Hotels, clinics, offices and exhibition halls want small deliveries carried and visitors greeted without tying up staff. They need an indoor service robot that people like at first sight: an egg-shaped character with a dark face, two lit eyes and a touchscreen. It has no arms. The egg should read as an egg right down to its lower end.

It drives by itself among people, through doors and lifts, on hard floors and carpet. It must notice people and open stairs. Its load stays locked in until the receiver opens it. Staff must be able to push it aside when it is switched off. It recharges itself unattended at a dock, which will be built to suit it. Technicians need to reach the battery and electrics on site.

This is a middle-priced product: cost matters, and tooling must pay back over a few hundred robots. The maker assembles in a small works and buys from the usual metal, plastics, casting, rubber, printing, finishing and electronics suppliers.

| Target | Value |
|---|---|
| Yearly volume | 100 |
| Height, width, length | at most 1,150, 600, 700 mm |
| Mass, empty | at most 60 kg |
| Load | 15 kg; box 240 x 240 x 260 mm high |
| Speed | at least 1.0 m/s |
| Stop from full speed | within 500 mm |
| Turning round | in a 1,500 mm corridor |
| Ramp, loaded | 1:12, driving and parked without power |
| Uneven floor | 5 mm under a driven wheel |
| Tilt without falling, loaded | 10 degrees, any direction |
| Supply | 24 V, 54 W average, 8.5 h a charge |
| Recharge | within 4 h |
| Spilt drink in the load space | 0.5 litre, electrics stay dry |
| Knock on the lower covers | 200 N |
| Screen | diagonal at least 230 mm, 800 to 1,100 mm above the floor |
| Emergency stop | ISO 13850 |

The designer's answer:

**What the numbers ask**

I plan for 50 kg empty, so 65 kg loaded, or 638 N. A 1:12 ramp pulls with 638 x 0.083 = 53 N, and rolling adds about 13 N. For structure I let the whole 640 N land on one driven wheel.

**Standing an egg on wheels**

1. *Two driven wheels in front pods, two casters in heels behind.* The driven wheels stand 350 mm apart and steer by their speed difference. A skirt round all four wheels would hide the egg's lower end. The tail sweeps about 540 mm from the turning centre, which suits the corridor.

2. *Two casters, not one.* With the centre of gravity at an estimated 417 mm loaded, the tipping line lies about 133 mm to the side: atan(133/417) = 18 degrees. A single middle caster leaves about 80 mm, or 11 degrees, with no real margin. The heels stay narrow enough to stand mostly behind the pods.

3. *Battery low.* The 4 kg pack lies on the hip beam and cross tube, 254 mm up.

**A wheel that fits its pod**

4. *Direct-drive hub motors.* A gearmotor about 110 mm long does not fit in the 65 mm or so between tyre and inner flank. On the ramp each 165 mm wheel needs 66 x 0.0825 / 2 = 2.7 N m; the motor is rated at 4.5. Braking at 2.5 m/s2 down the ramp needs 8.9 N m, against a 10 N m peak. Top speed is 1.2 m/s.

5. *A holding brake inside each motor.* Two brakes of 3.2 N m hold 2 x 3.2 / 0.0825 = 78 N, against 53 N.

6. *Sprung legs.* Four wheels on a rigid frame would leave a driven wheel hanging over a hollow. Each axle is clamped in two carriers, which slide 10 mm each way on 12 mm rods. Two 5.4 N/mm springs, compressed 12.5 mm, give 135 N a wheel at mid travel.

7. *A bent steel leg bracket, 4 mm thick.* Its upper flange takes the spring thrust 61 mm from the web's middle: 640 x 61 / (118 x 4² / 6) = 124 MPa, against 235 for S235. It unbolts with four M8 screws. The welded frame behind it is mostly 40 x 40 x 3 tube.

**Skins at a hundred a year**

8. *Formed sheet for the egg.* Injection tools half a metre across would not pay back. The egg is split so that each shell leaves its tool: belly, service hatch, front shell, side band, rear shell, border and visor. Printed strips and tabs join the face's seams from inside.

9. *Rotationally moulded pods and heels.* These are hollow and curl inward, so sheet would need more seams. Their walls scatter, so sliding cleats and 0 to 4 mm shims set the pods.

10. *A visor with no scanner slot.* A slot for the laser scanner would cut the face in two. Infrared-transmitting polycarbonate lets it scan from behind, 628 mm up. The 10.1 inch screen leans back 34 degrees above the eyes.

**A load space that keeps drinks in**

11. *A welded stainless tub.* A plastic tub 277 mm deep would stretch its sheet over four times, leaving about 0.7 mm of 3. The 45 mm sill stands 41 mm over the lid: 3.2 x 2.96 x 0.41 dm = 3.9 litres level. The drive and power electrics lie below, under a sealed lid.

12. *A rear door on hidden goosenecks.* Exposed hinges would break the egg. Friction pivots of 0.25 N m each hold the 1.1 kg door on the ramp, where it pulls with about 0.16 N m. The gooseneck bows take 38 mm of the bay's width. A spring-thrown bolt enters the door by 12 mm.

**Stopping, seeing and staying awake**

13. *The motors stop the robot; the brakes then hold it.* Dropping power at once would clamp the small holding brakes on turning wheels and wear them. The red button starts controlled braking, and a hardware timer then opens the contactor. From 1.2 m/s that takes 1.2² / 5 + 1.2 x 0.1 = 0.41 m.

14. *Range sensors 236 mm up, dipped 25 degrees.* They see the floor about 560 mm ahead of the tyre's contact, beyond the stopping distance. Cliff sensors back them up at low speed. Sonars cover the tail, where speed is held to 0.3 m/s.

15. *A 24 V, 20 Ah pack.* (480 - 20) / 54 = 8.5 h. The 20 Wh kept back feeds a button that frees the brakes for pushing. The brakes have no mechanical release, so with this pack alone, a flat or failed one would keep staff from pushing the robot aside. Eight lithium cells on the hip beam, 24 V and 1 Ah, then feed the button: 1 / 0.8 = 1.25 h. They are changed through the pack's opening.

16. *Leads with slack where things move.* Each 7 mm motor lead leaves through the axle's 8 mm bore, then loops between two tied horns. Cover sensors and rear buttons have tails with in-line plugs.

**Making**

- Formed ABS and polycarbonate: drafted skins, openings cut afterwards, outer ABS skins painted.
- Rotomoulded PA6: pods, heels and skirts, trimmed to line.
- Laser-sintered PA12: trims, seats, anchors and braces that follow the curved skins, with no tools.
- Steel: sawn tube and laser-cut plates, welded and powder coated; bent brackets; zinc-plated deck.
- Stainless 304: laser cut, bent, welded, polished.
- 6061 aluminium: drums and covers turned, carriers milled, hinge parts laser cut and reamed.
- C45 axles turned, milled and ground; guide rods from hardened shaft.
- Bought: motors, brakes, bearings, ball bushes, casters, batteries, driver, computers, sensors, lock, buttons and friction pivots.

**Assembly and service**

1. Weld and coat the frame.
2. Build the hubs. Set carriers and springs in each bracket, drop in the rods, then clamp the axle.
3. Bolt on legs and casters; stick the reserve battery to the hip beam; fit deck with posts, electrics and top plate.
4. Test the drives with the wheels raised, on a bench supply and with test plugs for stop button, lock and door switch.
5. Fit belly and hatch, then bay, hinges, lock and rear shell.
6. Slide the finished face onto three studs; four screws reached through the doorway hold it. Fit lid and door.
7. Close pods and heels, setting cleats and shims.
8. Slide the battery in from behind. Before plugging it in, test that the release button frees the brakes on the reserve battery alone; repeat this once a year. One thumb screw frees its strap; four screws hold its door. Test the stop circuit with the wheels raised.

**Check against the brief**

- Volume: no process needs more than 100 a year. Cost: not costed; quotes and the tools' payback over a few hundred robots are needed before release.
- Size: met, about 1,007 high, 536 wide, 631 long.
- Mass: met by estimate, 50 kg; to be weighed.
- Load: 15 kg is to be tested. The box fits: at least 265 x 265 x 280 mm is clear past hinges, stop, lock bolt and sill.
- Speed: met, 1.2 m/s. Stop: 410 mm calculated, to be tested.
- Turning: met, about 1.1 m.
- Ramp: met, 2.7 of 4.5 N m driving and 78 against 53 N parked.
- Uneven floor: about 8 mm of travel is left in steady driving. A loaded emergency stop uses about 7 mm of it, so a 5 mm bump then reaches the rubber stops. Stiffer springs or more travel must be worked out; to be tested.
- Tilt: about 18 degrees calculated, to be tested.
- Running time: 8.5 h calculated at 54 W, with no reserve for an ageing pack, so a larger one must be fitted. The 54 W isn't shown: electronics, brakes and contactor take about 43 W, and driving at 1.2 m/s 13 x 1.2 = 16 W more before losses. The day's average has to be worked out; to be tested.
- Recharge: about 3 h at 8 A, to be tested.
- Spill: 3.9 litres held level by calculation; about 0.8 litre is estimated to stay in at 2.5 m/s2, to be tested.
- Knock: to be tested.
- Screen: met, 256 mm diagonal, 869 to 981 mm high.
- Emergency stop: to be assessed and tested.
- People and stairs: by calculation a drop is seen 560 mm ahead, against 410 mm to stop; this and noticing people by scanner and depth camera are to be tested.
- Carpet, doors and lifts: not shown. Carpet drag has to be measured against the motors' rated 2 x 4.5 / 0.0825 = 109 N; sills and lift gaps need trials.
- Locked load, pushing aside, docking and technicians' access: provided for in the model, to be tried.

A further need is missed, and I don't accept that either: the robot must stand firm among people before release. The narrow heels let a sideways push of about 70 N at screen height tip the empty robot. It needs a wider stance, within the brief's width and without ballast, which would overload the motors in braking, and a test with a person who leans on it; this may cost slim heels. How far out wheels and heels must stand has still to be worked out, and with it the frame, skins and leads that follow. The model still has the narrow stance.

Trade-offs I accept: the axle clamp screws may take only 4 N m, since their caps bridge a gap. Fitting the covers needs hand setting.

design.py (build123d, millimetres) builds the pieces and their assembly, and ends with product, the parts list, where each made piece names the folder of its shop programs. Its other words: bodies: what moves as one, the first standing still; joins: how the copies of a body hold; joints: a tree, each at 0 in the pose drawn; stops: copies that meet at the end of a range; rolls: how it runs on the floor; springs: their two ends; cables: drawn only; order: each copy with the way it comes from, and how far; show: about six seconds of the product at work; along: threaded on before the wire is fixed; carries: the load of its use; yearly: how many are made in a year; spec: the ratings, loads, sizes and flows of such a product; drives: what moves each axis; tools: tool points with their payload. Part 1 of 5:

FILE: design.py
"""U08 service robot: an egg on two sprung hub-motor legs and two caster heels. The face looks toward -y."""
import functools
import math

from build123d import *


SIDES = (-1, 1)  # left and right, seen from the front
BOND = 0.15  # glue line
GAP = 0.6  # seam between two skins
WALL = 3  # formed skins
PRESS, KNURL = 0.02, 0.04  # interference of press fits that lie against a shoulder, and of knurls, which are drawn smooth
CLEAR = {2.5: 2.9, 3: 3.4, 4: 4.5, 5: 5.5, 6: 6.6, 8: 9}  # clearance holes
PITCH = {2.5: 0.45, 3: 0.5, 4: 0.7, 5: 0.8, 6: 1, 8: 1.25}
CLINCH = {3: (4.2, 6.3, 1.5), 4: (5.4, 7.9, 2), 8: (10.5, 12.7, 5.5)}  # shank, body, height

# Control sections of the skins: z, x from and to, y from and to, fullness of the flanks and of the ends
EGG = tuple((z, -a, a, -b, b, full, full) for z, a, b, full in (
    (136, 62, 32, 0), (200, 122, 90, 0), (291, 190, 155, 0.02), (403, 218, 197, 0.09), (524, 230, 213, 0.11), (643, 240, 216, 0.08),
    (762, 240, 214, 0.05), (850, 232, 196, 0.06), (917, 216, 149, 0.12), (973, 181, 111, 0.22), (1007, 122, 81, 0.3)))
POD_X = 175
POD = tuple((z, POD_X - a, POD_X + a, *rest) for z, a, *rest in (
    (46, 41, -230, -12, 0.45, 0.22), (59, 85, -283, 52, 0.45, 0.24), (123, 96, -299, 74, 0.4, 0.21), (200, 89, -263, 36, 0.35, 0.19),
    (281, 78, -217, -2, 0.31, 0.14), (354, 60, -178, -45, 0.2, 0.07), (395, 28, -145, -68, 0.07, 0)))
HEEL_X = 116
HEEL = tuple((z, HEEL_X - a, HEEL_X + a, y0, y1, 0.12, 0.05) for z, a, y0, y1 in (
    (10, 70, 152, 306), (50, 90, 126, 330), (140, 98, 96, 342), (186, 88, 90, 328), (246, 59, 80, 264), (318, 44, 84, 210), (362, 24, 116, 176)))

# Body skins
WAIST_Z, WAIST_T, WAIST_PROUD = 403, 3, 0.8  # two black flanges meet here, and show between the hips
WAIST_SHOWS_Y, WAIST_RAMP = 112, 14
WAIST_SIDE, WAIST_END = 15, 32  # their widths
WAIST_SCREWS = ((-105, 154), (0, 174), (105, 154))
FACE_STUD, FORK_FLARE, FACE_SCREW, FACE_ANCHOR = (3.2, 7), 4, (140, 515), (26, 22, 4)  # shoulder and thread; x and z in the bay's front wall
SIDE_SEAM_Y, CHEEK_TIP_Z = -28, 738
BORDER_OUT = ((-230, 516), (-192, 519), (-156, 534), (-133, 553), (-106, 585), (-80, 622), (-54, 666), (-35, 716), (SIDE_SEAM_Y, 765))  # y, z
BORDER_IN = ((-230, 533), (-194, 538), (-161, 560), (-140, 586), (-115, 622), (-86, 668), (-62, 728), (-48, 820))
TAB_W, TAB_L, LAP_L, TAB_T = 30, 56, 80, 6  # bonded across the visor's seams
TABS = {"chin": ((0, 0, 525), (0, -1, 0)), "cheek": ((0, -116, 594), (1, 0, 0)), "temple": ((0, -30, 840), (1, 0, 0)), "crown": ((0, -30, 900), (0, 0, 1))}
FLANK_Y, FLANK_Z, FLANK_T = (-50, 12), (412, 785), 5.5  # bonded behind the side seams; the rear shell laps over its edge
BEAM_NOTCH = (-61, 206, 258)  # y, z from and to
RAIL_SLOT_W, RAIL_SLOT_TOP = 48, 272  # these slots also let the cooling air in
MIC_Y, MIC_D, MIC_T, MIC_DEPTH, MIC_PORTS, MIC_PORT_D, MIC_SCREWS = 48, 46, 3, 14, 26, 2, 32
ROUTED_R = 10  # inside corners of routed edges
VENT_X, VENT_Z, VENT_D, VENT_PITCH = 95, 865, 6, 11  # speaker and air outlets

# Face
EYE_X, EYE_Z, EYE_D, EYE_HOLE, EYE_PROUD = 115, 700, 97, 93, 1.2
IRIS_D, IRIS_SEEN, IRIS_DEPTH, IRIS_T, DIFFUSER_T = 75, 71, 12, 3, 2
PUPIL_D, PUPIL_T, GLINT_D, GLINT_AT = 58, 2, 11, (4, 19)
EYE_BOARD_D, EYE_BOARD_DEPTH, EYE_SCREW_R = 92, 27, 41.5
SCREEN_AT, SCREEN_LEAN = (0, -144, 925), 34
SURROUND, SURROUND_DEPTH, SURROUND_EDGE = (263, 173, 16.5), 70, 1.2  # width, height, corner
BLEND = ((0, 0, 1), (1.4, 0.02, 0.8), (2.6, 0.08, 0.42), (4.6, 0.22, 0.13), (8, 0.5, 0))  # sections: out in mm, out and up in shares of the rim's height
GLASS, GLASS_T, ACTIVE = (260, 170, 15), 2, (217, 136)  # 10.1 inch panel
LCD, LCD_DEPTH, LCD_SCREWS = (230, 144), 10, (100, 60)
SCREEN_HOLE = (244, 162, 12)
FACE_CAMERA_V, FACE_CAMERA_D = 77, 6
BUTTON_HOLE, BUTTON_THREAD, GASKET_T, NUT_H = 22.4, 22, 2, 4  # 22 mm panel hole, IEC 60947-5-1
GO_AT, STOP_Z = (-101, 906), 915  # y and z of the green button
PUSH_AT = (72, 925)  # x and z of the button that frees the brakes
CAMERA_Z, CAMERA_DIP, CAMERA_DEPTH, WINDOW_SEAT, WINDOW_T = 349, 20, 7.5, 2, 4
BEZEL, BEZEL_SLANT, BEZEL_HOLE, BEZEL_MOUTH, CAMERA_WINDOW = (92, 33, 12), 78, (81, 29, 12.5), (66, 18, 5), (70, 21, 6.5)
LENSES = ((-25, 8), (-6, 6), (3, 5), (13, 8), (24, 8))  # x, diameter
MASK, MASK_T, MASK_OPENINGS, MASK_OPENING_H = (68, 19, 6), 2, ((-25, 13), (-3, 18), (19.5, 23)), 13

# Pods
SEAM = ((-320, 239), (-198, 235), (-166, 187), (-100, 184), (-20, 157), (130, 145))  # y, z
SEAM_W, SEAM_PROUD, SEAM_DEPTH = 6, 0.7, 8
TONGUE_H, TONGUE_PLAY, TONGUE_ENDS = 8, 1, (-116, -45)  # the seam strip's tongue lines up the upper pod; y of its inner and outer end
TONGUE_NOTCH, SENSOR_BORE_L = (9, 20), 9  # round each barrel of the range sensor
BRACE_Y, BRACE_Z, BRACE_WEB_H, BRACE_FOOT, BRACE_SCREWS = (-154, -116), (201, 250), 26, (70, 20, 8), ((-27, -104), (27, -104))
BRACE_HALF, BRACE_FLANGE_HALF, BRACE_END = 72, 50, (32, 8)
CLEAT_X, CLEAT_Z, CLEAT_EAR, CLEAT_T, CLEAT_SLOT = 64, 214, 10, 5, (11, 7, 3)  # each cleat slides 3.5 in or out and 1.5 up or down
SOLE_SHIM, SOLE_SHIM_T, SOLE_PLAY = (14, 39, 3), 2, 1  # picked from 0 to 4 in steps of 0.5, so that the seam closes
HIP_WINDOW = ((-94, 275), (-108, 225), (-110, 182), (-88, 151), (0, 141), (0, 275))  # y, z
HIP_WINDOW_X, HIP_FLOOR_X = 132, 99
TRIM_W, TRIM_PROUD, HIP_TRIM_PROUD, TRIM_GAP = 6, 1.5, 4.5, 1.5  # the gap takes up the scatter of frame and skins: the body never rests on a trim
HEEL_TRIM_EDGE = 1.2
SENSOR_Z, SENSOR_MOUTH_Y, SENSOR_BACK_Y, SENSOR_EYES, SENSOR_EYE_D, SENSOR_SCREWS = 236, -242, -223, 26, 8, 8
RANGER, RANGER_T, RANGER_DEPTH, RANGER_DIP = (38, 12, 3), 6, 24, 25  # the beam meets the floor in the tyre's track, 560 before the tyre
HOUSING, HOUSING_HOLE, HOUSING_PROUD = (44, 22, 9.5), (40, 19, 9), 2.5
CAP_D, CAP_HOLE, CAP_FACE_X, CAP_SCREWS, REFLECTOR_D = 50, 42, 261, 18, 44
WHEEL_SLOT = (68, 182, 22)
CLIFF_AT, CLIFF_PROUD = (128, -240), 7
CLIFF_SPOT, PROBE_D, PROBE_L = (160, -320, 0), 12, 22
SOLE_Z, FLOOR_CUT, MOULDED_R = 50, (500, 100, ROUTED_R), 6
HEEL_RIM_Z, HEEL_RIM_W, HEEL_SLOT_W, BULKHEAD_T = 70, 7, 52, 6
SKIRT_SCREWS, SKIRT_OPENING = (146, 56), (124, 186, 36)
BULKHEAD_SCREWS, LEAD_HOLE, LEAD_HOLE_D = ((-34, 164), (34, 164)), (0, 302), 16
SONAR_Z, SONAR_D, SIDE_SONAR_Y, REAR_CLIFF_Z = 162, 18, 236, 92
SONAR_HOLE, SONAR_RIM, SONAR_PROUD, SONAR_SEAT_L = 22, 28, 5, 16

# Cargo door
DOOR_W, DOOR_Z, DOOR_R, DOOR_GAP, HINGE_GAP, DOOR_SWING = 322, (462, 803), 30, 3, 5, 100
HINGE_AT, HINGE_Z, HINGE_T, HINGE_BOSS, SPINE_W = (174, 135), (550, 710), 10, 18, 14  # two hidden gooseneck hinges
PIVOT_D, PIVOT_SHAFT, PIVOT_COLLAR = 10, 6, 1
NECK_R, NECK_W, FOOT_TURN, FOOT_FACE, FOOT_L, FOOT_SCREWS, DOOR_INSERT = 40, 12, 150, 6, 88, (60, 80), (6, 10)
HINGE_PAD_H, HINGE_PAD_Z, HINGE_PAD_X = 90, (541, 661), 36  # the pads lap over the pan's face as far as this x
STOP_PIN, STOP_PIN_HOLE, STOP_PIN_R, LINER_NOTCH = (6, 20), 5.98, 24, (76, 29)  # the notch: from y, height
BUFFER, BUFFER_AT, BUFFER_SCREW_Y, BUFFER_SEAT = (10, 3), (-152, 138, 640), (104, 118), 24
PULL_AT, PULL_D = (-115, 640), 36
PAN, PAN_AT, PAN_DRAFT, PAN_EDGE_R = (206, 240, 22), (-32, 158, 635), 5, 6  # pan and skin make a closed box
LOCK_AT, LOCK_STROKE, BOLT_D, KEEPER_Z, KEEPER_W, KEEPER_PLAY = (-90, 140), 15, 8, 798, 26, (3, 1.25)
REED_AT, REED_D, REED_L, REED_HEAD, MAGNET, MAGNET_LUG = (-56, 160), 8, 18, (13, 6), (6, 3), (34, 12, 4)  # the door's switch, 4 over its magnet

# Battery door. It is the dock block, which the dock's tongue reaches between the heels
HATCH, HATCH_Z, HATCH_PLAY, HATCH_LIP, HATCH_PROUD, HATCH_SCREWS = (114, 156, ROUTED_R), 313, 0.4, 3, 1.5, (76, 141)
HATCH_CLEAR, HATCH_CLEAR_Z, HATCH_FRAME_W, HATCH_BOSS, HATCH_SEAT = (108, 134, 6), 316, 10, 11, 7
DOCK, DOCK_Z, DOCK_FACE_Y, DOCK_WALL, JACK_X, JACK_D = (96, 60, 10), 346, 191, 3, 32, 8
CONTACT_X, CONTACT_Z, CONTACT_D, CONTACT_L, CONTACT_NECK, BREAKER, BREAKER_Z = 21, 332, 20, 12, 7, (30, 20), 360

# Frame
TUBE, TUBE_WALL, UPRIGHT, UPRIGHT_WALL, PLATE_T, PAD_T, AIR_HOLE = 40, 3, 25, 2, 8, 6, 4
BEAM_Y, BEAM_Z, BEAM_L, CROSS_Y, LEG_Y = -35, 232, 404, 45, 165
UPRIGHTS = tuple((s * HEEL_X, y) for y in (BEAM_Y, CROSS_Y) for s in SIDES)
WHEEL_Y, WHEEL_D, TYRE_W = -185, 165, 50
CASTER_Y, CASTER_D, CASTER_W, CASTER_H, TRAIL, CASTER_BOLTS = 232, 100, 30, 128, 30, (60, 76)
LIDAR_Y, LIDAR_TOP, LIDAR_W, LIDAR_SCREWS = -170, 661, 56, 43  # it scans below the eyes, through the visor
SCAN_Z, BAFFLE, BAFFLE_T = 628, (310, 44, 3), 2

# Springing
TRAVEL, ROD_X, ROD_BEHIND, ROD_D, GUIDE_D = 10, 45, 36, 12, 20
ROD_SPIGOT, ROD_PLAY, ROD_PROUD, LEAD_IN, SPRING_SEAT_T, SPRING_SEAT_RAMP = (9, 3.5), 0.03, 2, 0.3, 4, 3
BRACKET_T, BRACKET_R, BRACKET_W, BRACKET_Z, BRACKET_Y, TYRE_NOTCH = 4, 4, 118, (67, 178), -86, 64
LEG_BOLTS = tuple((s * 40, z) for z in (104, 146) for s in SIDES)
SOLE_SCREWS = tuple((s * ROD_X, y) for y in (-131, -106) for s in SIDES)
CARRIER_W, CARRIER_Z, CLAMP_SCREWS, CLAMP_L, CLAMP_TOP, CLAMP_GAP = 26, (84, 126), 26, 40, 16, 0.5
BUSH_D, BUSH_L, STOP_T = 21, 57, 3  # linear ball bearing LM12LUU
SPRING = {"wire": 2.5, "outer": 27, "active_coils": 5, "free_length": 56.5}  # 5.4 N/mm: 14 N at full droop, 68 at ride height

# Hub motor
AXLE_D, AXLE_L, AXLE_FLAT, AXLE_BORE, SEAT_D, COLLAR_D = 15, 116, 6, 8, 20, 24
JOURNAL_D, BORE_MOUTH, CAP_PLAY = 14.98, 10, 0.3  # 15 f6: the inner rings stand still under their load, and slide on
WAVE, WAVE_T, WAVE_GAP, WAVE_BITE = (15.3, 20), 0.8, 1.2, 0.15  # the wave washer has four nested turns of 0.2, and is 2 high when free
HUB_HALF, HUB_WALL, BOSS_D, BOSS_END, LIP_D = 18, 4, 44, 30.5, 29
BEARING_D, BEARING_W, RACE_D, BALL_D, BALL_CIRCLE = 35, 11, 21.4, 6, 25  # 6202
RIM_D, FLANGE_D, YOKE_D, ROOM_D, COVER_SCREW_R, SPIGOT_H = 138, 144, 122, 114, 65, 3
STATOR_D, STACK, STATOR_HUB, TEETH, MAGNETS = 108, (-12, 8), (-13, 8), 27, 30
COIL_R, COIL_L, COIL_END, STATOR_BORE, STATOR_HUB_D, SPIDER_T = 45, 11, 4.5, 72, 32, 3.5
ENCODER_D, ENCODER_BORE, ENCODER_T, ENCODER_PILOT = 62, 48, 1.5, 1
HALL_Z, HALL_SCREW_R, HALL_PEG_D, HALL_CHIP, HALL_SLOTS = 13, 35.5, 3, (1.5, 4, 3), (140, 180, 220)  # three slots apart: 120 electrical degrees
BRAKE_D, BRAKE_L, BRAKE_SCREW_R, BRAKE_FLANGE, BRAKE_PIN, BRAKE_PIN_HOLE, BRAKE_PIN_R = 71, 19, 31, (65, 2.5), (4, 8), 3.98, 28
KEY_W, KEY_L, KEY_DEPTH, KEY_Z = 6, 14, 3.5, -4.5  # DIN 6885 key
LEAD_D, LEAD_SLOT, LEAD_SLOT_Z, JACKET_END, CORES_Z, MOTOR_PLUG_R = 7, (11, 9), 11.5, 24, 10.5, 23  # the cores leave the bore singly, by a slot right through
HORN_SPAN, HORN_W, HORN_H, HORN_NOSE, HORN_SCREW, HORN_RISE, RAIL_HORN = (12, 42), 12, 20, 18, 24, 30, (-52, 200)  # the lead's axis lies HORN_H over the horn's foot
TIE_AT, TIE_W, TIE_T, TIE_DROP = 35, 4.8, 1.2, 9

# Deck and bay
DECK_T, POST, TOP_Z, TOP_T, TOP_HALF = 4, 20, 808, 3, 196
BAY_W, BAY_FRONT, BAY_Z, LINER_T, LINER_R, FLOOR_T = 320, -122, (457, 804), 1.2, 2, 2
SHIM, SHIM_T = (130, 16, 3), 1.5  # the bay goes in with this much play a side, and is shimmed to suit
POSTS = tuple((s * (BAY_W / 2 + LINER_T + SHIM_T + POST / 2), y) for y in (-55, 55) for s in SIDES)
LINER_SCREW_Z, ACCESS_D = (515, 775), 12
WELL, WELL_Y, LID_PLAY, SEAL_T, SEAL_FITTED = (280, 244, 10), 16, 3, 3, 2  # the electrics are reached through the floor of the bay, under a sealed lid
LID_SCREWS = tuple((s * x, y) for s in SIDES for x, y in ((50, -113), (149, -100), (149, 10), (149, 120), (50, 175)))
SILL_Y, SILL_R, SILL_H = 195, 253, 45  # with it the bay is a tub that keeps 0.8 litres at 2.5 m/s2
SILL_SQUEEZE, DAM_W = 2, 10  # what is spilt behind the sill runs out over the doorway's lip
ANCHOR_SCREWS, STAY_SCREWS, STAY_W = ((-13, 170), (13, 170)), ((-45, 14), (45, 14)), 120
THIN_T, THIN_R, FOAM_T, FOAM_FITTED = 2, 2, 6, 4
BATTERY, PACK_PLAY, STRAP_W, STRAP_SCREWS, STUD_D, STUD_H = (105, 170, 120), 0.5, 30, ((0, -102), (0, 102)), 7, 2.5
SCANNER_BOLTS, SCANNER_T, CAMERA, CAMERA_SCREWS, HANGER_SCREWS = ((-18, -112), (18, -112)), 3, (90, 25, 25), 45, ((-22, -110), (22, -110))
GROMMETS, GROMMET_HOLE = ((-160, 0), (160, 0), (-96, 121), (96, 121), (96, -121)), 25
RISERS, SADDLE, SADDLE_FOOT, SADDLE_Z = ((-175, 28), (175, 28)), (16, 20, 3), 2, (500, 680)
EARTH_AT, TERMINAL_T, TERMINAL_L, BARREL_D = (15, 38.5), 0.8, 16, 5
PLUG, POD_PLUG_Y, HEEL_PLUG_Y, PLUG_PITCH, HEEL_PLUG_PITCH = (24, 9, 7), -44, 146, 18, 11  # in-line plugs of the leg sensors, outside the closed body
DOCK_PLUG, DOCK_PLUG_AT, RECEIVER_PLUG_AT = (41, 24, 17), (69, 100), (-62, 122)  # under the deck, beside the pack's way out
HEAD_PLUG, HEAD_PLUG_AT = (36, 15, 10), (50, 140)  # on the top plate, for the rear shell's buttons
LUG_T = 4  # printed walls under screw heads
PILOT_D, INSERT_D, INSERT_L = 2.3, 5, 6  # for 2.9 tapping screws and M4 heat-set inserts
WASHER_T = {4: 1, 5: 1.2}  # captive washers, three diameters across

# Electrics. Units: width, depth, height, pattern of their M4 screws; then where they stand
EAR_T = 2
DRIVER, DRIVER_AT = (130, 97, 31, (142, 60)), (0, 95)
COMPUTER, COMPUTER_AT = (130, 90, 42, (142, 0)), (0, -100)
CONVERTER, CONVERTERS_AT = (40, 30, 18, (52, 0)), ((-108, -86), (108, -86))
CONTACTOR, CONTACTOR_AT = (34, 30, 30, (48, 0)), (110, 84)
TABLET, TABLET_AT = (116, 80, 26, (128, 56)), (0, 72)
SPEAKER, SPEAKERS_AT = (48, 32, 50, (60, 0)), ((-114, 98), (114, 98))
LOCK, RELEASE_AT, AERIAL_X = (26, 24, 40, (38, 0)), (-5, 35), 160
FAN, FAN_T, FAN_SCREWS = 60, 15, 50  # standard 60 mm fan
RESERVE, RESERVE_AT = (36, 36, 72), (-79, BEAM_Y)  # stands on the hip beam beside the pack, and is reached by the pack's opening
BOARD, BOARD_SCREWS, BOARD_T, STANDOFF_L = (100, 70), (90, 60), 1.6, 12
SENSOR_BOARD_AT, POWER_BOARD_AT = (-91, 0), (91, 0)
SENSOR_PLUGS = {**{name: (-33 + 13 * k, -29) for k, name in enumerate(("left range", "right range", "left front cliff", "right front cliff", "supply", "computer"))},
                **{name: (-33 + 13 * k, 29) for k, name in enumerate(("left sonar", "right sonar", "left rear cliff", "right rear cliff", "driver", "fan"))},
                "left eye": (-42, -14), "right eye": (-42, 0), "go button": (-42, 14), "power board": (44, 0), "dock receiver": (44, 11),
                "left side sonar": (-24, -18), "right side sonar": (-11, -18)}
POWER_PLUGS = {"battery": (30, 27), "dock": (-4, 27), "charger": (12, 28), "contactor": (-28, 29), "12 V converter": (30, -27), "5 V converter": (14, -27),
               "stop button": (-6, -29), "lock": (-26, -29), "door switch": (-15.5, -29), "sensor board": (-44, 0)}
EYE_PLUG = (0, -30)


# ---------------------------------------------------------------- skins

def skin_point(rows, s, turn):
    """The point of a skin at station s (0 at the lower pole, 1 a section) and at an angle round it: a cubic B-spline over the sections."""
    def ring(k):
        size = 1 if 0 < k <= len(rows) else 0 if k in (0, len(rows) + 1) else -1
        z, x0, x1, y0, y1, flank, end = rows[min(max(k - 1, 0), len(rows) - 1)]
        c, n = math.cos(turn), math.sin(turn)
        return ((x0 + x1 + size * (x1 - x0) * c * (1 + flank * n * n)) / 2, (y0 + y1 + size * (y1 - y0) * n * (1 + end * c * c)) / 2, z)

    k, t = int(s), s % 1
    weights = ((1 - t) ** 3, 3 * t ** 3 - 6 * t * t + 4, -3 * t ** 3 + 3 * t * t + 3 * t + 1, t ** 3)
    return Vector(*(sum(w * v for w, v in zip(weights, values)) / 6 for values in zip(*(ring(k + i) for i in (-1, 0, 1, 2)))))


@functools.cache
def skin(rows, out=0.0):
    """The smooth solid of these sections, grown by out all round."""
    around, count, step, wires = 36, 3 * len(rows) + 3, 0.001, []
    for i in (0, 0.4, *range(1, count), count - 0.4, count):
        s, points = 0.12 + (len(rows) + 0.76) * i / count, []
        for j in range(around):
            turn = math.radians(95 + 360 * j / around)
            here = skin_point(rows, s, turn)
            normal = (skin_point(rows, s, turn + step) - here).cross(skin_point(rows, s + step, turn) - here).normalized()
            points.append(here + normal * out)
        if i in (0, count):
            level = sum(p.Z for p in points) / around
            points = [Vector(p.X, p.Y, level) for p in points]
        wires.append(Wire([Edge.make_spline(points, periodic=True, parameters=list(range(around + 1)))]))
    return Solid.make_loft(wires)


def moulding(rows, floors, out=0.0):
    """A skin that ends in flat floors, each a plane that looks inward and the radius of its corner."""
    with BuildPart(mode=Mode.PRIVATE) as body:
        add(skin(rows, out))
        for floor, corner in floors:
            split(bisect_by=floor.offset(-out))
            if corner:
                fillet(body.faces().filter_by(floor).sort_by(Axis(floor.origin, floor.z_dir))[0].edges(), corner + out)
    return body.part


@functools.cache
def on_skin(rows, start, way):
    """The tangent plane, x level, where a ray from inside leaves a skin."""
    point, normal = max(skin(rows).find_intersection_points(Axis(start, way)), key=lambda hit: hit[0].dot(Vector(way)))
    return Plane(point, x_dir=Vector(0, 0, 1).cross(normal), z_dir=normal)


def aimed(rows, start, way):
    """The plane, x level, that stands square to a level ray where this leaves a skin."""
    return Plane(on_skin(rows, start, way).origin, x_dir=Vector(0, 0, 1).cross(Vector(way)), z_dir=way)


def level(z):
    return Plane.XY.offset(z)


def facing(y, z=0, x=0):
    """An upright plane that looks forward; its x and y are the robot's x and z."""
    return Plane((x, y, z), x_dir=(1, 0, 0), z_dir=(0, -1, 0))


def dipped(at, dip):
    """A plane that looks forward and down by dip; its x is the robot's."""
    return Plane(at, x_dir=(1, 0, 0), z_dir=Vector(0, -1, 0).rotate(Axis.X, dip))


def sideways(x, y=0, z=0):
    """An upright plane that looks right; its x and y are the robot's y and z."""
    return Plane((x, y, z), x_dir=(0, 1, 0), z_dir=(1, 0, 0))


def window(plane, size, start, end, grow=0.0):
    """A prism of width, height and corner radius, from start to end along the plane's normal."""
    with BuildPart(mode=Mode.PRIVATE) as prism:
        with BuildSketch(plane.offset(start)):
            RectangleRounded(size[0] + 2 * grow, size[1] + 2 * grow, size[2] + grow)
        extrude(amount=end - start)
    return prism.part


def rod(plane, d, start, end):
    return Solid.make_cylinder(d / 2, end - start, plane.offset(start))


def block(x, y, z):
    """A box between the limits given for each axis."""
    return Solid.make_box(x[1] - x[0], y[1] - y[0], z[1] - z[0], Plane((x[0], y[0], z[0])))


def grid(size, at=(0, 0)):
    """The corners of a hole pattern: four, or two if it has no height."""
    return [(at[0] + i * size[0] / 2, at[1] + j * size[1] / 2) for j in (SIDES if size[1] else (0,)) for i in SIDES]


def polar(radius, angles):
    return [(radius * math.cos(math.radians(a)), radius * math.sin(math.radians(a))) for a in angles]


def outline(rows, z, grow_x, grow_y):
    """A level section of a skin, grown in width and depth, as a flat face at z = 0."""
    low, high = 0.0, len(rows) + 1.0
    for _ in range(30):
        middle = (low + high) / 2
        low, high = (middle, high) if skin_point(rows, middle, 0).Z < z else (low, middle)
    points = [skin_point(rows, low, math.radians(a)) for a in range(0, 360, 10)]
    x, y = points[9].X, points[0].Y
    a, b = points[0].X - x, points[9].Y - y
    points = [Vector(x + (p.X - x) * (1 + grow_x / a), y + (p.Y - y) * (1 + grow_y / b)) for p in points]
    return Face(Wire([Edge.make_spline(points, periodic=True)]))


def face_zone(line, grow):
    """All that lies above and before a line of the visor, right across the robot."""
    line = [(y + grow * k / (len(line) - 1), z - grow * (1.5 if 1 < k else 1)) for k, (y, z) in enumerate(line)]
    with BuildPart(mode=Mode.PRIVATE) as zone:
        with BuildSketch(Plane.YZ):
            with BuildLine():
                Spline(*line)
                Polyline(line[-1], (line[-1][0], 1100), (line[0][0], 1100), line[0])
            make_face()
        extrude(amount=300, both=True)
    return zone.part


def over_seam(lift):
    """All that lies over the pod's seam line, raised by lift."""
    with BuildPart(mode=Mode.PRIVATE) as zone:
        with BuildSketch(Plane.YZ) as side:
            Polygon(*SEAM, (SEAM[-1][0], 450), (SEAM[0][0], 450), align=None)
            fillet([v for v in side.vertices() if SEAM[0][0] < v.X < SEAM[-1][0]], ROUTED_R + SEAM_W / 2)
            offset(amount=-lift, kind=Kind.INTERSECTION)
        extrude(amount=300)
    return zone.part


def hip_window(grow, reach=HIP_WINDOW_X):
    """The opening in the pod's inner flank, by which its covers pass round the hip."""
    with BuildPart(mode=Mode.PRIVATE) as zone:
        with BuildSketch(Plane.YZ) as side:
            Polygon(*HIP_WINDOW, align=None)
            fillet(side.vertices(), ROUTED_R)
            if grow:
                offset(amount=grow)
        extrude(amount=reach)
    return zone.part


def past_waist(side):
    """All that lies above (1) or below (-1) the waist seam, which opens before and behind the hips for the waist strips."""
    near, far = WAIST_Z + side * GAP / 2, WAIST_Z + side * WAIST_T
    half = ((WAIST_SHOWS_Y - WAIST_RAMP, near), (WAIST_SHOWS_Y, far), (300, far), (300, WAIST_Z + side * 700))
    with BuildPart(mode=Mode.PRIVATE) as zone:
        with BuildSketch(Plane.YZ):
            Polygon(*half, *((-y, z) for y, z in reversed(half)), align=None)
        extrude(amount=300, both=True)
    return zone.part


def left_hand(part):
    with BuildPart() as left:
        add(part)
        mirror(about=Plane.YZ, mode=Mode.REPLACE)
    return left.part


SCREEN = Plane(SCREEN_AT, x_dir=(1, 0, 0), z_dir=(0, -math.cos(math.radians(SCREEN_LEAN)), math.sin(math.radians(SCREEN_LEAN))))
EYES = [on_skin(EGG, (s * EYE_X, 0, EYE_Z), (0, -1, 0)) for s in SIDES]
GO_BUTTON = on_skin(EGG, (0, *GO_AT), (1, 0, 0))
STOP_BUTTON = on_skin(EGG, (0, 0, STOP_Z), (0, 1, 0))
PUSH_BUTTON = on_skin(EGG, (PUSH_AT[0], 0, PUSH_AT[1]), (0, 1, 0))
VENTS = [on_skin(EGG, (s * VENT_X, 0, VENT_Z), (0, 1, 0)) for s in SIDES]
VENT_HOLES = [p.shift_origin(p.from_local_coords(Vector(ring * VENT_PITCH, 0).rotate(Axis.Z, 60 * k / max(ring, 1))))
              for p in VENTS for ring in range(3) for k in range(max(6 * ring, 1))]
MIC = on_skin(EGG, (0, MIC_Y, TOP_Z), (0, 0, 1))
MIC_HOLES = [MIC.shift_origin(MIC.from_local_coords(at)) for at in grid((MIC_PORTS, MIC_PORTS))]
PULL = on_skin(EGG, (PULL_AT[0], 0, PULL_AT[1]), (0, 1, 0))
SONAR, SIDE_SONAR = aimed(HEEL, (HEEL_X, CASTER_Y, SONAR_Z), (0, 1, 0)), aimed(HEEL, (HEEL_X, SIDE_SONAR_Y, SONAR_Z), (1, 0, 0))
REAR_CLIFF = Plane(on_skin(HEEL, (HEEL_X, CASTER_Y, REAR_CLIFF_Z), (0, 1, 0)).origin, x_dir=(1, 0, 0), z_dir=(0, 1, -1))
TOE = on_skin(POD, (*CLIFF_AT, 120), (0, 0, -1)).origin
FRONT_CLIFF = Plane(TOE, z_dir=Vector(CLIFF_SPOT) - TOE)
HIP_AXIS = sideways(0, BEAM_Y, BEAM_Z)
DOORWAY, DOOR_SIZE = facing(0, sum(DOOR_Z) / 2), (DOOR_W, DOOR_Z[1] - DOOR_Z[0], DOOR_R)
NECK_Z = [z + HINGE_T + PIVOT_COLLAR for z in HINGE_Z]
FOOT = Plane((0, 0, HINGE_T / 2), x_dir=Vector(1, 0).rotate(Axis.Z, FOOT_TURN), z_dir=Vector(0, -1).rotate(Axis.Z, FOOT_TURN)).offset(FOOT_FACE)  # of a gooseneck
FEET = [Plane(Pos(*HINGE_AT, z) * FOOT.location) for z in NECK_Z]
HATCHWAY = facing(0, HATCH_Z)
HATCH_HOLES = [aimed(EGG, (x, 0, z), (0, 1, 0)) for x, z in grid(HATCH_SCREWS, (0, HATCH_Z))]  # a level driver passes between the heels
RECEIVER, JACK = (-facing(DOCK_FACE_Y, BREAKER_Z, s * JACK_X) for s in SIDES)
CAMERA_AIM = dipped(on_skin(EGG, (0, 0, CAMERA_Z), (0, -1, 0)).origin, CAMERA_DIP)
CAMERA_BACK = CAMERA_AIM.offset(-CAMERA_DEPTH - CAMERA[2])
POD_SENSOR = facing(SENSOR_BACK_Y, SENSOR_Z, POD_X)
RANGERS = [dipped((s * POD_X, SENSOR_MOUTH_Y, SENSOR_Z), RANGER_DIP).offset(-RANGER_DEPTH) for s in SIDES]
SOLE_HOLES = [Plane((POD_X + x, y, SOLE_Z), z_dir=(0, 0, -1)) for x, y in SOLE_SCREWS]
SOLE_TOP, SOLE_SHIM_Y = BRACKET_Z[0] - SOLE_SHIM_T, (SOLE_SCREWS[0][1] + SOLE_SCREWS[-1][1]) / 2
CLEAT_Y = BRACE_Y[1] - LUG_T
BULKHEAD_Z = CASTER_H + PLATE_T
HEEL_LEAD = Plane((HEEL_X + LEAD_HOLE[0], LEAD_HOLE[1], BULKHEAD_Z + BULKHEAD_T), z_dir=(0, 0, -1))
SKIRT_HOLES = [Plane((x, y, BULKHEAD_Z)) for x, y in grid(SKIRT_SCREWS, (HEEL_X, CASTER_Y))]
REAR_SEAM = Plane((0, *SEAM[-1]), x_dir=(1, 0, 0), z_dir=(0, SEAM[-2][1] - SEAM[-1][1], SEAM[-1][0] - SEAM[-2][0]))
UPPER_POD = POD, [(REAR_SEAM.offset(SEAM_W / 2 + 2 * BOND), 0)]
LOWER_POD = POD, [(level(SOLE_Z), 0), (-level(SENSOR_Z + 24), MOULDED_R)]
HEEL_COVER = HEEL, [(level(BULKHEAD_Z + BULKHEAD_T), MOULDED_R)]
HEEL_SKIRT = HEEL, [(level(HEEL_RIM_Z), MOULDED_R), (-level(BULKHEAD_Z), MOULDED_R)]


def make_visor():
    with BuildPart() as visor:
        add(skin(EGG))
        add(face_zone(BORDER_IN, -GAP), mode=Mode.INTERSECT)
        add(skin(EGG, -WALL), mode=Mode.SUBTRACT)
        add(window(SCREEN, SCREEN_HOLE, -50, 20), mode=Mode.SUBTRACT)
        add([rod(eye, EYE_HOLE, -20, 5) for eye in EYES] + [rod(GO_BUTTON, BUTTON_HOLE, -10, 5)], mode=Mode.SUBTRACT)
    return visor.part


def make_visor_border():
    with BuildPart() as border:
        add(skin(EGG))
        add(face_zone(BORDER_OUT, -GAP), mode=Mode.INTERSECT)
        add(skin(EGG, -WALL), mode=Mode.SUBTRACT)
        add(face_zone(BORDER_IN, 0), mode=Mode.SUBTRACT)
    return border.part


def make_front_shell():
    with BuildPart() as shell:
        add(skin(EGG))
        add(past_waist(1) & block((-300, 300), (-300, SIDE_SEAM_Y - GAP), (0, CHEEK_TIP_Z)), mode=Mode.INTERSECT)
        add(skin(EGG, -WALL), mode=Mode.SUBTRACT)
        add(face_zone(BORDER_OUT, 0), mode=Mode.SUBTRACT)
    return shell.part


def make_side_band():
    with BuildPart() as band:
        add(skin(EGG))
        add(block((-300, 300), (SIDE_SEAM_Y, -GAP / 2), (WAIST_Z + GAP / 2, 1100)), mode=Mode.INTERSECT)
        add(skin(EGG, -WALL), mode=Mode.SUBTRACT)
    return band.part


def make_rear_shell():
    with BuildPart() as shell:
        add(skin(EGG))
        add(past_waist(1) & block((-300, 300), (GAP / 2, 300), (0, 1100)), mode=Mode.INTERSECT)
        add(skin(EGG, -WALL), mode=Mode.SUBTRACT)
        add(window(DOORWAY, DOOR_SIZE, -300, -100), mode=Mode.SUBTRACT)
        add([rod(hole, VENT_D, -12, 5) for hole in VENT_HOLES] + [rod(hole, MIC_PORT_D, -12, 5) for hole in MIC_HOLES], mode=Mode.SUBTRACT)
        add([rod(button, BUTTON_HOLE, -10, 5) for button in (STOP_BUTTON, PUSH_BUTTON)], mode=Mode.SUBTRACT)
    return shell.part


def make_cargo_door():
    relief = HINGE_GAP - DOOR_GAP
    with BuildPart() as door:
        add(skin(EGG))
        add(window(facing(0, sum(DOOR_Z) / 2, -relief / 2), (DOOR_W - relief, *DOOR_SIZE[1:]), -300, -100, -DOOR_GAP), mode=Mode.INTERSECT)
        add(skin(EGG, -WALL), mode=Mode.SUBTRACT)
        add(rod(PULL, PULL_D, -10, 5), mode=Mode.SUBTRACT)
    return door.part


def make_belly_shell():
    y, low, high = BEAM_NOTCH
    with BuildPart() as shell:
        add(skin(EGG))
        add(past_waist(-1) & block((-300, 300), (-300, -GAP / 2), (0, 1100)), mode=Mode.INTERSECT)
        add(skin(EGG, -WALL), mode=Mode.SUBTRACT)
        add(window(sideways(0, 0, (low + high) / 2), (-2 * y, high - low, ROUTED_R), -300, 300), mode=Mode.SUBTRACT)
        add(window(facing(0, CAMERA_Z), BEZEL_HOLE, 100, 300), mode=Mode.SUBTRACT)
    return shell.part


def make_service_hatch():
    with BuildPart() as hatch:
        add(skin(EGG))
        add(past_waist(-1) & block((-300, 300), (GAP / 2, 300), (0, 1100)), mode=Mode.INTERSECT)
        add(skin(EGG, -WALL), mode=Mode.SUBTRACT)
        add([window(facing(0, RAIL_SLOT_TOP - 100, s * HEEL_X), (RAIL_SLOT_W, 200, ROUTED_R), -300, 10) for s in SIDES], mode=Mode.SUBTRACT)
        add(window(HATCHWAY, HATCH, -300, -50), mode=Mode.SUBTRACT)
    return hatch.part


@functools.cache
def make_upper_pod_right():
    with BuildPart() as cover:
        add(moulding(*UPPER_POD))
        add(over_seam(SEAM_W / 2 + BOND), mode=Mode.INTERSECT)
        add(moulding(*UPPER_POD, -WALL), mode=Mode.SUBTRACT)
        add(skin(EGG, TRIM_W + BOND), mode=Mode.SUBTRACT)
        add(hip_window(0), mode=Mode.SUBTRACT)
        add(window(Plane((0, -FLOOR_CUT[1] / 2, SEAM[-2][1])), FLOOR_CUT, -5, 10), mode=Mode.SUBTRACT)  # the floor stays behind the leg
        add([window(POD_SENSOR, HOUSING_HOLE, 0, 60), rod(HIP_AXIS, CAP_HOLE, 205, 300)], mode=Mode.SUBTRACT)
    return cover.part


@functools.cache
def make_lower_pod_right():
    with BuildPart() as cover:
        add(moulding(*LOWER_POD))
        add(over_seam(-SEAM_W / 2 - BOND), mode=Mode.SUBTRACT)
        add(moulding(*LOWER_POD, -WALL), mode=Mode.SUBTRACT)
        add([hip_window(0), window(POD_SENSOR, HOUSING_HOLE, 0, 60)], mode=Mode.SUBTRACT)
        add(window(Plane((POD_X, WHEEL_Y, 0)), WHEEL_SLOT, 0, 110), mode=Mode.SUBTRACT)
        add([rod(hole, CLEAR[4], -8, 5) for hole in SOLE_HOLES] + [rod(FRONT_CLIFF, PROBE_D + 0.2, -20, 12)], mode=Mode.SUBTRACT)
    return cover.part


@functools.cache
def make_heel_cover_right():
    with BuildPart() as cover:
        add(moulding(*HEEL_COVER))
        add(moulding(*HEEL_COVER, -WALL), mode=Mode.SUBTRACT)
        add(skin(EGG, TRIM_W + BOND), mode=Mode.SUBTRACT)
        add(window(Plane((HEEL_X, 0, 0)), (HEEL_SLOT_W, 2 * LEG_Y + HEEL_SLOT_W, ROUTED_R), 100, 300), mode=Mode.SUBTRACT)  # passes rail and post
        add([*(rod(aim, SONAR_HOLE, -12, 8) for aim in (SONAR, SIDE_SONAR)), rod(HEEL_LEAD, LEAD_HOLE_D, -8, 5)], mode=Mode.SUBTRACT)
    return cover.part


def sonar_seat(face):
    """A wedge-rimmed sleeve that holds a sonar level in the heel's sloping skin."""
    with BuildPart() as seat:
        add(rod(face, SONAR_RIM, SONAR_PROUD - SONAR_SEAT_L, SONAR_PROUD))
        add(skin(HEEL, BOND), mode=Mode.SUBTRACT)
        add(rod(face, SONAR_HOLE - 2 * BOND, SONAR_PROUD - SONAR_SEAT_L, SONAR_PROUD))
        with Locations(face.offset(SONAR_PROUD)):
            CounterSinkHole(SONAR_D / 2 + BOND, SONAR_D / 2 + 0.6, SONAR_SEAT_L, 90)
    return seat.part


def make_sonar_seat():
    return sonar_seat(SONAR)


@functools.cache
def make_side_sonar_seat_right():
    return sonar_seat(SIDE_SONAR)


def make_heel_skirt():
    with BuildPart() as skirt:
        add(moulding(*HEEL_SKIRT))
        add(moulding(*HEEL_SKIRT, -WALL), mode=Mode.SUBTRACT)
        with BuildSketch(level(HEEL_RIM_Z)):
            add(outline(HEEL, HEEL_RIM_Z, -HEEL_RIM_W, -HEEL_RIM_W))
        extrude(amount=2 * WALL, both=True, mode=Mode.SUBTRACT)
        add(window(Plane((HEEL_X, CASTER_Y - 7, BULKHEAD_Z)), SKIRT_OPENING, -8, 5), mode=Mode.SUBTRACT)
        add([rod(hole, CLEAR[4], -8, 5) for hole in SKIRT_HOLES] + [rod(REAR_CLIFF, PROBE_D + 0.2, -12, 10)], mode=Mode.SUBTRACT)
    return skirt.part


@functools.cache
def make_hip_trim_right():
    with BuildPart() as trim:
        add(skin(POD, HIP_TRIM_PROUD))
        add(skin(EGG, TRIM_W), mode=Mode.INTERSECT)
        add(skin(EGG, TRIM_GAP), mode=Mode.SUBTRACT)
        add(skin(POD, -SEAM_DEPTH), mode=Mode.SUBTRACT)
        add([hip_window(0), block((0, HEEL_X + HEEL_SLOT_W / 2), (-ROUTED_R, LEG_Y), (100, BEAM_NOTCH[2]))], mode=Mode.SUBTRACT)
        add(over_seam(SEAM_W / 2 + BOND), mode=Mode.INTERSECT)
    return trim.part


@functools.cache
def make_heel_trim_right():
    with BuildPart() as trim:
        add(skin(HEEL, TRIM_PROUD))
        add(skin(EGG, TRIM_W), mode=Mode.INTERSECT)
        add(skin(EGG, TRIM_GAP), mode=Mode.SUBTRACT)
        add(skin(HEEL, -SEAM_DEPTH), mode=Mode.SUBTRACT)
        add(block((HEEL_X - HEEL_SLOT_W / 2, 300), (0, LEG_Y), (100, RAIL_SLOT_TOP)), mode=Mode.SUBTRACT)
        chamfer(trim.edges() - trim.faces().filter_by(GeomType.PLANE).edges(), HEEL_TRIM_EDGE)  # no feather edge where heel and belly meet at a slant
    return trim.part


@functools.cache
def make_seam_strip_right():
    with BuildPart() as nose:  # fills the lower pod's opening behind the housing
        add(window(POD_SENSOR, HOUSING_HOLE, 0, 60, -0.5))
        add(skin(POD), mode=Mode.INTERSECT)
    with BuildPart() as seat:  # carries the range sensor
        add(window(RANGERS[1], RANGER, 0, 12, -0.5))
        add(skin(POD, -WALL - TONGUE_PLAY - GAP), mode=Mode.INTERSECT)
    with BuildPart() as relief:  # the housing lies here
        add(window(POD_SENSOR, HOUSING, 0, 60, 0.2))
        add(skin(POD, -GAP), mode=Mode.SUBTRACT)
    with BuildPart() as tongue:
        add(skin(POD, -WALL - TONGUE_PLAY))
        add([block((0, x), (y, 200), (0, 450)) for x, y in zip((POD_X, 300), TONGUE_ENDS)], mode=Mode.SUBTRACT)
        with BuildSketch(RANGERS[1].offset(SENSOR_BORE_L)):  # each of the sensor's bores leaves it by a square face
            with GridLocations(SENSOR_EYES, 0, 2, 1):
                Rectangle(*TONGUE_NOTCH)
        extrude(amount=60, mode=Mode.SUBTRACT)
    with BuildPart() as rebate:  # takes the upper pod's edge
        add(over_seam(SEAM_W / 2 + BOND - GAP))
        add(tongue.part, mode=Mode.SUBTRACT)
    with BuildPart() as strip:
        add(skin(POD, SEAM_PROUD))
        add(over_seam(-SEAM_W / 2), mode=Mode.INTERSECT)
        add(over_seam(SEAM_W / 2 + TONGUE_H), mode=Mode.SUBTRACT)
        add(skin(POD, -SEAM_DEPTH), mode=Mode.SUBTRACT)
        add([hip_window(0), relief.part], mode=Mode.SUBTRACT)
        add(block((0, HIP_WINDOW_X), (-20, 20), (100, 300)), mode=Mode.SUBTRACT)  # ends short of the belly
        add([nose.part, seat.part])
        add(rebate.part, mode=Mode.SUBTRACT)  # runs across the nose, where the sloping bores lie open under the housing
        with BuildSketch(RANGERS[1]):
            with GridLocations(SENSOR_EYES, 0, 2, 1):
                Circle(SENSOR_EYE_D / 2)
        extrude(amount=60, mode=Mode.SUBTRACT)
        with BuildSketch(RANGERS[1]):
            with GridLocations(SENSOR_SCREWS, 0, 2, 1):
                Circle(PILOT_D / 2)
        extrude(amount=10, mode=Mode.SUBTRACT)
    return strip.part


@functools.cache
def make_sensor_housing_right():
    with BuildPart() as housing:
        add(window(POD_SENSOR, HOUSING, 0, 60))
        add(skin(POD, HOUSING_PROUD), mode=Mode.INTERSECT)
        add(skin(POD, BOND), mode=Mode.SUBTRACT)
        with BuildSketch(RANGERS[1]):
            with GridLocations(SENSOR_EYES, 0, 2, 1):
                Circle(SENSOR_EYE_D / 2)
        extrude(amount=60, mode=Mode.SUBTRACT)
    return housing.part


@functools.cache
def make_hip_cover_right():
    with BuildPart() as cover:
        add(hip_window(-GAP, HIP_FLOOR_X + 2))
        add(skin(POD, SEAM_PROUD), mode=Mode.INTERSECT)
        add(hip_window(-GAP - 2.5, HIP_FLOOR_X), mode=Mode.SUBTRACT)
        add(skin(EGG, BOND), mode=Mode.SUBTRACT)
    return cover.part


@functools.cache
def make_hip_cap_right():
    floor = BEAM_L / 2 + PAD_T
    with BuildPart() as cap:
        add(rod(HIP_AXIS, CAP_D, floor, CAP_FACE_X))
        fillet(cap.edges().sort_by(Axis.X)[-1], 1)
        add(skin(POD, BOND), mode=Mode.SUBTRACT)
        add(rod(HIP_AXIS, CAP_HOLE - 2 * BOND, floor, CAP_FACE_X - 1))
        add([rod(HIP_AXIS, CAP_HOLE - 5, floor + LUG_T, 300), rod(HIP_AXIS, REFLECTOR_D + 0.4, CAP_FACE_X - 1, 300)], mode=Mode.SUBTRACT)
        with BuildSketch(HIP_AXIS):
            with GridLocations(CAP_SCREWS, 0, 2, 1):
                Circle(CLEAR[5] / 2)  # wide, to set the hip trim's gap
        extrude(amount=300, mode=Mode.SUBTRACT)
    return cap.part


@functools.cache
def make_sole_block_right():
    front, back = SOLE_SCREWS[0][1] - 7, SOLE_SCREWS[-1][1] + 7
    with BuildPart() as sole:
        with BuildSketch(Plane((POD_X, 0, SOLE_TOP))):
            with Locations((0, front)):
                RectangleRounded(2 * ROD_X + 14, 56, 4, align=(Align.CENTER, Align.MIN))
            with Locations((0, WHEEL_Y)):
                RectangleRounded(WHEEL_SLOT[0] + 4, WHEEL_SLOT[1] + 4, WHEEL_SLOT[2], mode=Mode.SUBTRACT)
            with Locations(*SOLE_SCREWS):
                Circle(CLEAR[4] / 2, mode=Mode.SUBTRACT)
        extrude(amount=SOLE_Z + WALL + BOND - SOLE_TOP)
        add(skin(POD, -WALL - SOLE_PLAY), mode=Mode.INTERSECT)  # it stands on the flat of the sole alone
        add(block((0, 300), (back, 0), (SOLE_TOP - 3, 100)), mode=Mode.SUBTRACT)
    return sole.part


def make_sole_shim():
    """Sets the lower pod's height, whatever the moulded walls and the bent bracket come to."""
    return slab(SOLE_SHIM, SOLE_SHIM_T, (CLEAR[4], [(0, y - SOLE_SHIM_Y) for _, y in SOLE_SCREWS[::2]]))

def make_pod_brace():
    """Screwed to the leg bracket and to a cleat on each flank of the upper pod: it takes knocks on the toe into the frame."""
    back, low, floor, (width, length, height) = BRACE_Y[1], BRACE_Z[0], BRACKET_Z[1], BRACE_FOOT
    half = ((width / 2, floor), (width / 2, floor + height), (BRACE_FLANGE_HALF, low), (BRACE_HALF, low), (BRACE_HALF, low + BRACE_WEB_H))
    with BuildPart() as brace:
        with BuildSketch(facing(back)):  # web
            Polygon(*half, *((-x, z) for x, z in reversed(half)), align=None)
        extrude(amount=LUG_T)
        with BuildSketch(facing(CLEAT_Y, low + BRACE_WEB_H / 2)):  # its thick ends
            with GridLocations(2 * BRACE_HALF - BRACE_END[0], 0, 2, 1):
                Rectangle(BRACE_END[0], BRACE_WEB_H)
        extrude(amount=-BRACE_END[1])
        add([block((-BRACE_FLANGE_HALF, BRACE_FLANGE_HALF), BRACE_Y, (low, low + WALL)), block((-width / 2, width / 2), (back, back + length), (floor, floor + height))])
        with BuildSketch(*(sideways(s * width / 4) for s in SIDES)):  # gussets
            Polygon((back, floor + height), (back + length, floor + height), (back, low + BRACE_WEB_H), align=None)
        extrude(amount=LUG_T / 2, both=True)
        add([rod(Plane((x, y, floor)), INSERT_D, 0, height) for x, y in BRACE_SCREWS], mode=Mode.SUBTRACT)
        add([rod(facing(CLEAT_Y, CLEAT_Z, s * CLEAT_X), INSERT_D, -BRACE_END[1], 0) for s in SIDES], mode=Mode.SUBTRACT)
    return brace.part


@functools.cache
def make_pod_cleat_right():
    """For the right flank of either pod. It is slid out until it lies on the moulded wall, bonded, and clamped once the pod hangs on its hip."""
    screw, (low, high) = facing(CLEAT_Y, CLEAT_Z, POD_X + CLEAT_X), (z - CLEAT_Z for z in BRACE_Z)
    with BuildPart() as cleat:
        add(block((POD_X, 300), BRACE_Y, BRACE_Z))
        add(skin(POD, -2 * WALL), mode=Mode.SUBTRACT)  # leaves the pad
        with BuildSketch(screw):  # ear
            Polygon((-CLEAT_EAR, low), (30, low), (30, high), (CLEAT_EAR, high), (-CLEAT_EAR, -low), align=None)
            RectangleRounded(*CLEAT_SLOT, mode=Mode.SUBTRACT)
        extrude(amount=CLEAT_T)
        add(skin(POD, -WALL - BOND), mode=Mode.INTERSECT)
    return cleat.part


def screen_mound():
    """The solid under the screen, whose rounded rim runs out into the visor in a hollow blend."""
    def foot(at):
        visor = on_skin(EGG, tuple(at - SCREEN.z_dir * SURROUND_DEPTH), tuple(SCREEN.z_dir))
        return visor.origin + SCREEN.z_dir * (SURROUND_EDGE + BOND) / visor.z_dir.dot(SCREEN.z_dir)

    def stretch(ring, first):
        points = [ring[(first + k) % count] for k in range(-1, step + 2)]
        return Edge.make_spline(points[1:-1], [(points[2] - points[0]) / 2, (points[-1] - points[-3]) / 2], parameters=list(range(len(points) - 2)), scale=False)

    count, step, rim = 96, 6, window(SCREEN, SURROUND, -1, 0).faces().sort_by(Axis(SCREEN.origin, SCREEN.z_dir))[-1].outer_wire()
    rings = [[] for _ in BLEND]
    for k in range(count):
        at, across = rim @ (k / count), (rim % (k / count)).cross(SCREEN.z_dir)
        outward, height = across * math.copysign(1, across.dot(at - SCREEN.origin)), (at - foot(at)).dot(SCREEN.z_dir)
        for ring, (out, flare, up) in zip(rings, BLEND):
            ring.append(foot(at + outward * (out + flare * height)) + SCREEN.z_dir * up * height)
    rings.append([at.project_to_plane(SCREEN.offset(-SURROUND_DEPTH)) for at in rings[-1]])
    wires = [Wire([stretch(ring, first) for first in range(0, count, step)]) for ring in rings]
    return Solid(Shell([Face(wires[0]), *Shell.make_loft(wires[:-1]).faces(), *Shell.make_loft(wires[-2:]).faces(), Face(wires[-1])]))


def make_screen_surround():
    """About the middle of the screen's glass."""
    face = Plane.XY
    with BuildPart() as surround:
        add(SCREEN.to_local_coords(screen_mound()))
        add(SCREEN.to_local_coords(skin(EGG, BOND)), mode=Mode.SUBTRACT)
        add(window(face, SCREEN_HOLE, -50, -GLASS_T, -0.3))  # spigot through the visor
        add(SCREEN.to_local_coords(skin(EGG, -WALL - LUG_T)), mode=Mode.SUBTRACT)
        add([window(face, GLASS, -GLASS_T, 5, 0.3), window(face, (*LCD, 2), -60, 0, 0.5)], mode=Mode.SUBTRACT)
        with BuildSketch():
            with Locations((0, FACE_CAMERA_V - 3)):
                SlotCenterToCenter(6, FACE_CAMERA_D + 0.3, rotation=90)
        extrude(amount=-2 * LCD_DEPTH, mode=Mode.SUBTRACT)
    return surround.part


@functools.cache
def make_eye_cup_right():
    eye, spigot, seat = EYES[1], EYE_HOLE / 2 - BOND, IRIS_D / 2 + 0.2
    with BuildPart() as lip:
        add(rod(eye, EYE_D, -20, 5))
        add(skin(EGG, BOND), mode=Mode.SUBTRACT)
    with BuildPart() as cup:
        add([rod(eye, 2 * spigot, -IRIS_DEPTH, 5), lip.part, rod(eye, 2 * seat + 3, -EYE_BOARD_DEPTH, -IRIS_DEPTH)])
        with BuildSketch(eye.offset(-EYE_BOARD_DEPTH)):
            with PolarLocations(EYE_SCREW_R, 3, 90):
                Circle(3.5)
        extrude(amount=EYE_BOARD_DEPTH - IRIS_DEPTH)
        add(skin(EGG, EYE_PROUD), mode=Mode.INTERSECT)
        with BuildSketch(Plane(eye.origin, x_dir=eye.x_dir, z_dir=-eye.y_dir)):  # the white funnel, and the seat behind it
            Polygon((0, -40), (seat, -40), (seat, -IRIS_DEPTH), (IRIS_SEEN / 2, -IRIS_DEPTH), (IRIS_SEEN / 2, 1 - IRIS_DEPTH),
                    (spigot + 1, 2), (0, 2), align=None)
        revolve(axis=Axis(eye.origin, eye.z_dir), mode=Mode.SUBTRACT)
        with BuildSketch(eye.offset(-EYE_BOARD_DEPTH)):
            with PolarLocations(EYE_SCREW_R, 3, 90):
                Circle(PILOT_D / 2)
        extrude(amount=10, mode=Mode.SUBTRACT)
    return cup.part


def make_camera_bezel():
    front = facing(0, CAMERA_Z)
    with BuildPart() as bezel:
        with BuildSketch(front.offset(150)) as lip:
            Trapezoid(*BEZEL[:2], BEZEL_SLANT, rotation=180)
            fillet(lip.vertices(), BEZEL[2])
        extrude(amount=50)
        add(skin(EGG, BOND), mode=Mode.SUBTRACT)
        add(window(front, BEZEL_HOLE, 150, 200, -BOND))
        add(skin(EGG, EYE_PROUD), mode=Mode.INTERSECT)
        split(bisect_by=CAMERA_AIM.offset(GAP - CAMERA_DEPTH))
        add([window(CAMERA_AIM, CAMERA_WINDOW, -20, -WINDOW_SEAT, 0.2), window(CAMERA_AIM, BEZEL_MOUTH, -20, 20)], mode=Mode.SUBTRACT)
    return bezel.part


def make_dock_block():
    """The battery's door: it carries dock contacts, homing receiver, charger socket and breaker."""
    face = facing(DOCK_FACE_Y, DOCK_Z)
    with BuildPart() as dock:
        add(window(HATCHWAY, HATCH, -220, -50, HATCH_LIP))
        add(skin(EGG, BOND), mode=Mode.SUBTRACT)
        add(window(HATCHWAY, HATCH, -220, -50, -HATCH_PLAY))
        add(skin(EGG, HATCH_PROUD), mode=Mode.INTERSECT)
        add(window(face, DOCK, 0, 50))
        add(skin(EGG, -WALL), mode=Mode.SUBTRACT)
        add(window(face, DOCK, DOCK_WALL, 60, -DOCK_WALL), mode=Mode.SUBTRACT)
        add([rod(hole, HATCH_BOSS, -HATCH_SEAT, 0) for hole in HATCH_HOLES])
        with Locations(*(hole.offset(HATCH_SEAT) for hole in HATCH_HOLES)):
            CounterBoreHole(CLEAR[4] / 2, HATCH_BOSS / 2 - 1, HATCH_SEAT, 2 * HATCH_SEAT)
        with BuildSketch(facing(DOCK_FACE_Y)):
            with Locations(*((s * CONTACT_X, CONTACT_Z) for s in SIDES)):
                Circle(CONTACT_NECK / 2 + 0.15)
            with Locations((0, BREAKER_Z)):
                Rectangle(BREAKER[0] + 0.2, BREAKER[1] + 0.2)
        extrude(amount=DOCK_WALL, mode=Mode.SUBTRACT)
        add([rod(hole, d + 0.2, -DOCK_WALL, 0) for hole, d in ((RECEIVER, PROBE_D), (JACK, JACK_D))], mode=Mode.SUBTRACT)
    return dock.part


def make_dock_frame():
    """Bonded behind the rim of the battery's opening; its bosses take the door's screws."""
    end = -HATCH_SEAT - INSERT_L - 2
    with BuildPart() as frame:
        add(window(HATCHWAY, HATCH, -220, -50, HATCH_FRAME_W))
        add(skin(EGG, -WALL - LUG_T), mode=Mode.SUBTRACT)
        add([window(hole, (2 * HATCH_BOSS, 2 * HATCH_BOSS, 4), end, 10) for hole in HATCH_HOLES])
        split(bisect_by=level(DECK_Z - DECK_T - 1), keep=Keep.BOTTOM)
        add(window(facing(0, HATCH_CLEAR_Z), HATCH_CLEAR, -220, -50), mode=Mode.SUBTRACT)
        add(skin(EGG, -WALL - BOND), mode=Mode.INTERSECT)
        for hole in HATCH_HOLES:  # the seat of the door's boss opens toward the pack's way
            with BuildSketch(hole.offset(-HATCH_SEAT)):
                with Locations((0, math.copysign(HATCH_BOSS / 2, HATCH_Z - hole.origin.Z))):
                    SlotCenterToCenter(HATCH_BOSS, HATCH_BOSS + 1, rotation=90)
            extrude(amount=2 * HATCH_SEAT, mode=Mode.SUBTRACT)
        add([rod(hole, INSERT_D, end, 0) for hole in HATCH_HOLES], mode=Mode.SUBTRACT)
    return frame.part


@functools.cache
def make_flank_strip_right():
    with BuildPart() as strip:
        add(window(sideways(0, sum(FLANK_Y) / 2, sum(FLANK_Z) / 2), (FLANK_Y[1] - FLANK_Y[0], FLANK_Z[1] - FLANK_Z[0], 8), 150, 300))
        add(skin(EGG, -WALL - BOND), mode=Mode.INTERSECT)
        add(skin(EGG, -WALL - FLANK_T), mode=Mode.SUBTRACT)
    return strip.part


def tab(name, width, height):
    """A pad that lies against the inside of the skins on both sides of a seam."""
    with BuildPart() as pad:
        add(window(on_skin(EGG, *TABS[name]), (width, height, 5), -WALL - TAB_T, 0))
        add(skin(EGG, -WALL - BOND), mode=Mode.INTERSECT)
    return pad.part


def make_chin_tab():
    return tab("chin", TAB_W, TAB_L)


def make_crown_tab():
    return tab("crown", TAB_W, LAP_L)


def make_cheek_tab_right():
    return tab("cheek", LAP_L, TAB_W)


def make_temple_tab_right():
    return tab("temple", LAP_L, TAB_W)


def pan_form(out=0):
    """The inside of the door's pan, drafted from its bottom, grown by out."""
    x, y, z = PAN_AT
    with BuildPart(mode=Mode.PRIVATE) as form:
        with BuildSketch(facing(y - out, z, x)):
            RectangleRounded(PAN[0] + 2 * out, PAN[1] + 2 * out, PAN[2] + out)
        extrude(amount=-80, taper=-PAN_DRAFT)
        fillet(form.faces().sort_by(Axis.Y)[0].edges(), PAN_EDGE_R + out)
    return form.part


def make_door_pan():
    """The door's inner panel. Its rim is bonded to the skin, and its flank and face to the hinge pads."""
    with BuildPart() as pan:
        add(pan_form(WALL))
        add(skin(EGG, -WALL - BOND), mode=Mode.INTERSECT)
        add(pan_form(), mode=Mode.SUBTRACT)
    return pan.part


def hinge_pad(foot, low):
    """Fills the corner between skin and pan and laps over the pan's face, so that the hinge's moment goes into the closed box.
    It is bonded while the door is shimmed in its doorway."""
    lap, tip = PAN_AT[1] - WALL - LUG_T, foot.from_local_coords((FOOT_L + 1, 0))
    root, knee = foot.from_local_coords((NECK_R, 0)), tip - foot.z_dir * (tip.Y - lap) / foot.z_dir.Y
    corners = (root + foot.z_dir * 40, (HINGE_PAD_X, 230), (HINGE_PAD_X, lap), knee, tip, root)
    with BuildPart() as pad:
        with BuildSketch(level(low)):
            Polygon(*(tuple(corner)[:2] for corner in corners), align=None)
        extrude(amount=HINGE_PAD_H)
        add(pan_form(WALL + BOND), mode=Mode.SUBTRACT)
        add([rod(Plane(foot.location * Pos(u, 0)), DOOR_INSERT[0], 0, 30) for u in FOOT_SCREWS], mode=Mode.SUBTRACT)
        add(skin(EGG, -WALL - BOND), mode=Mode.INTERSECT)
    return pad.part


def make_lower_hinge_pad():
    return hinge_pad(FEET[0], HINGE_PAD_Z[0])


def make_upper_hinge_pad():
    return hinge_pad(FEET[1], HINGE_PAD_Z[1])
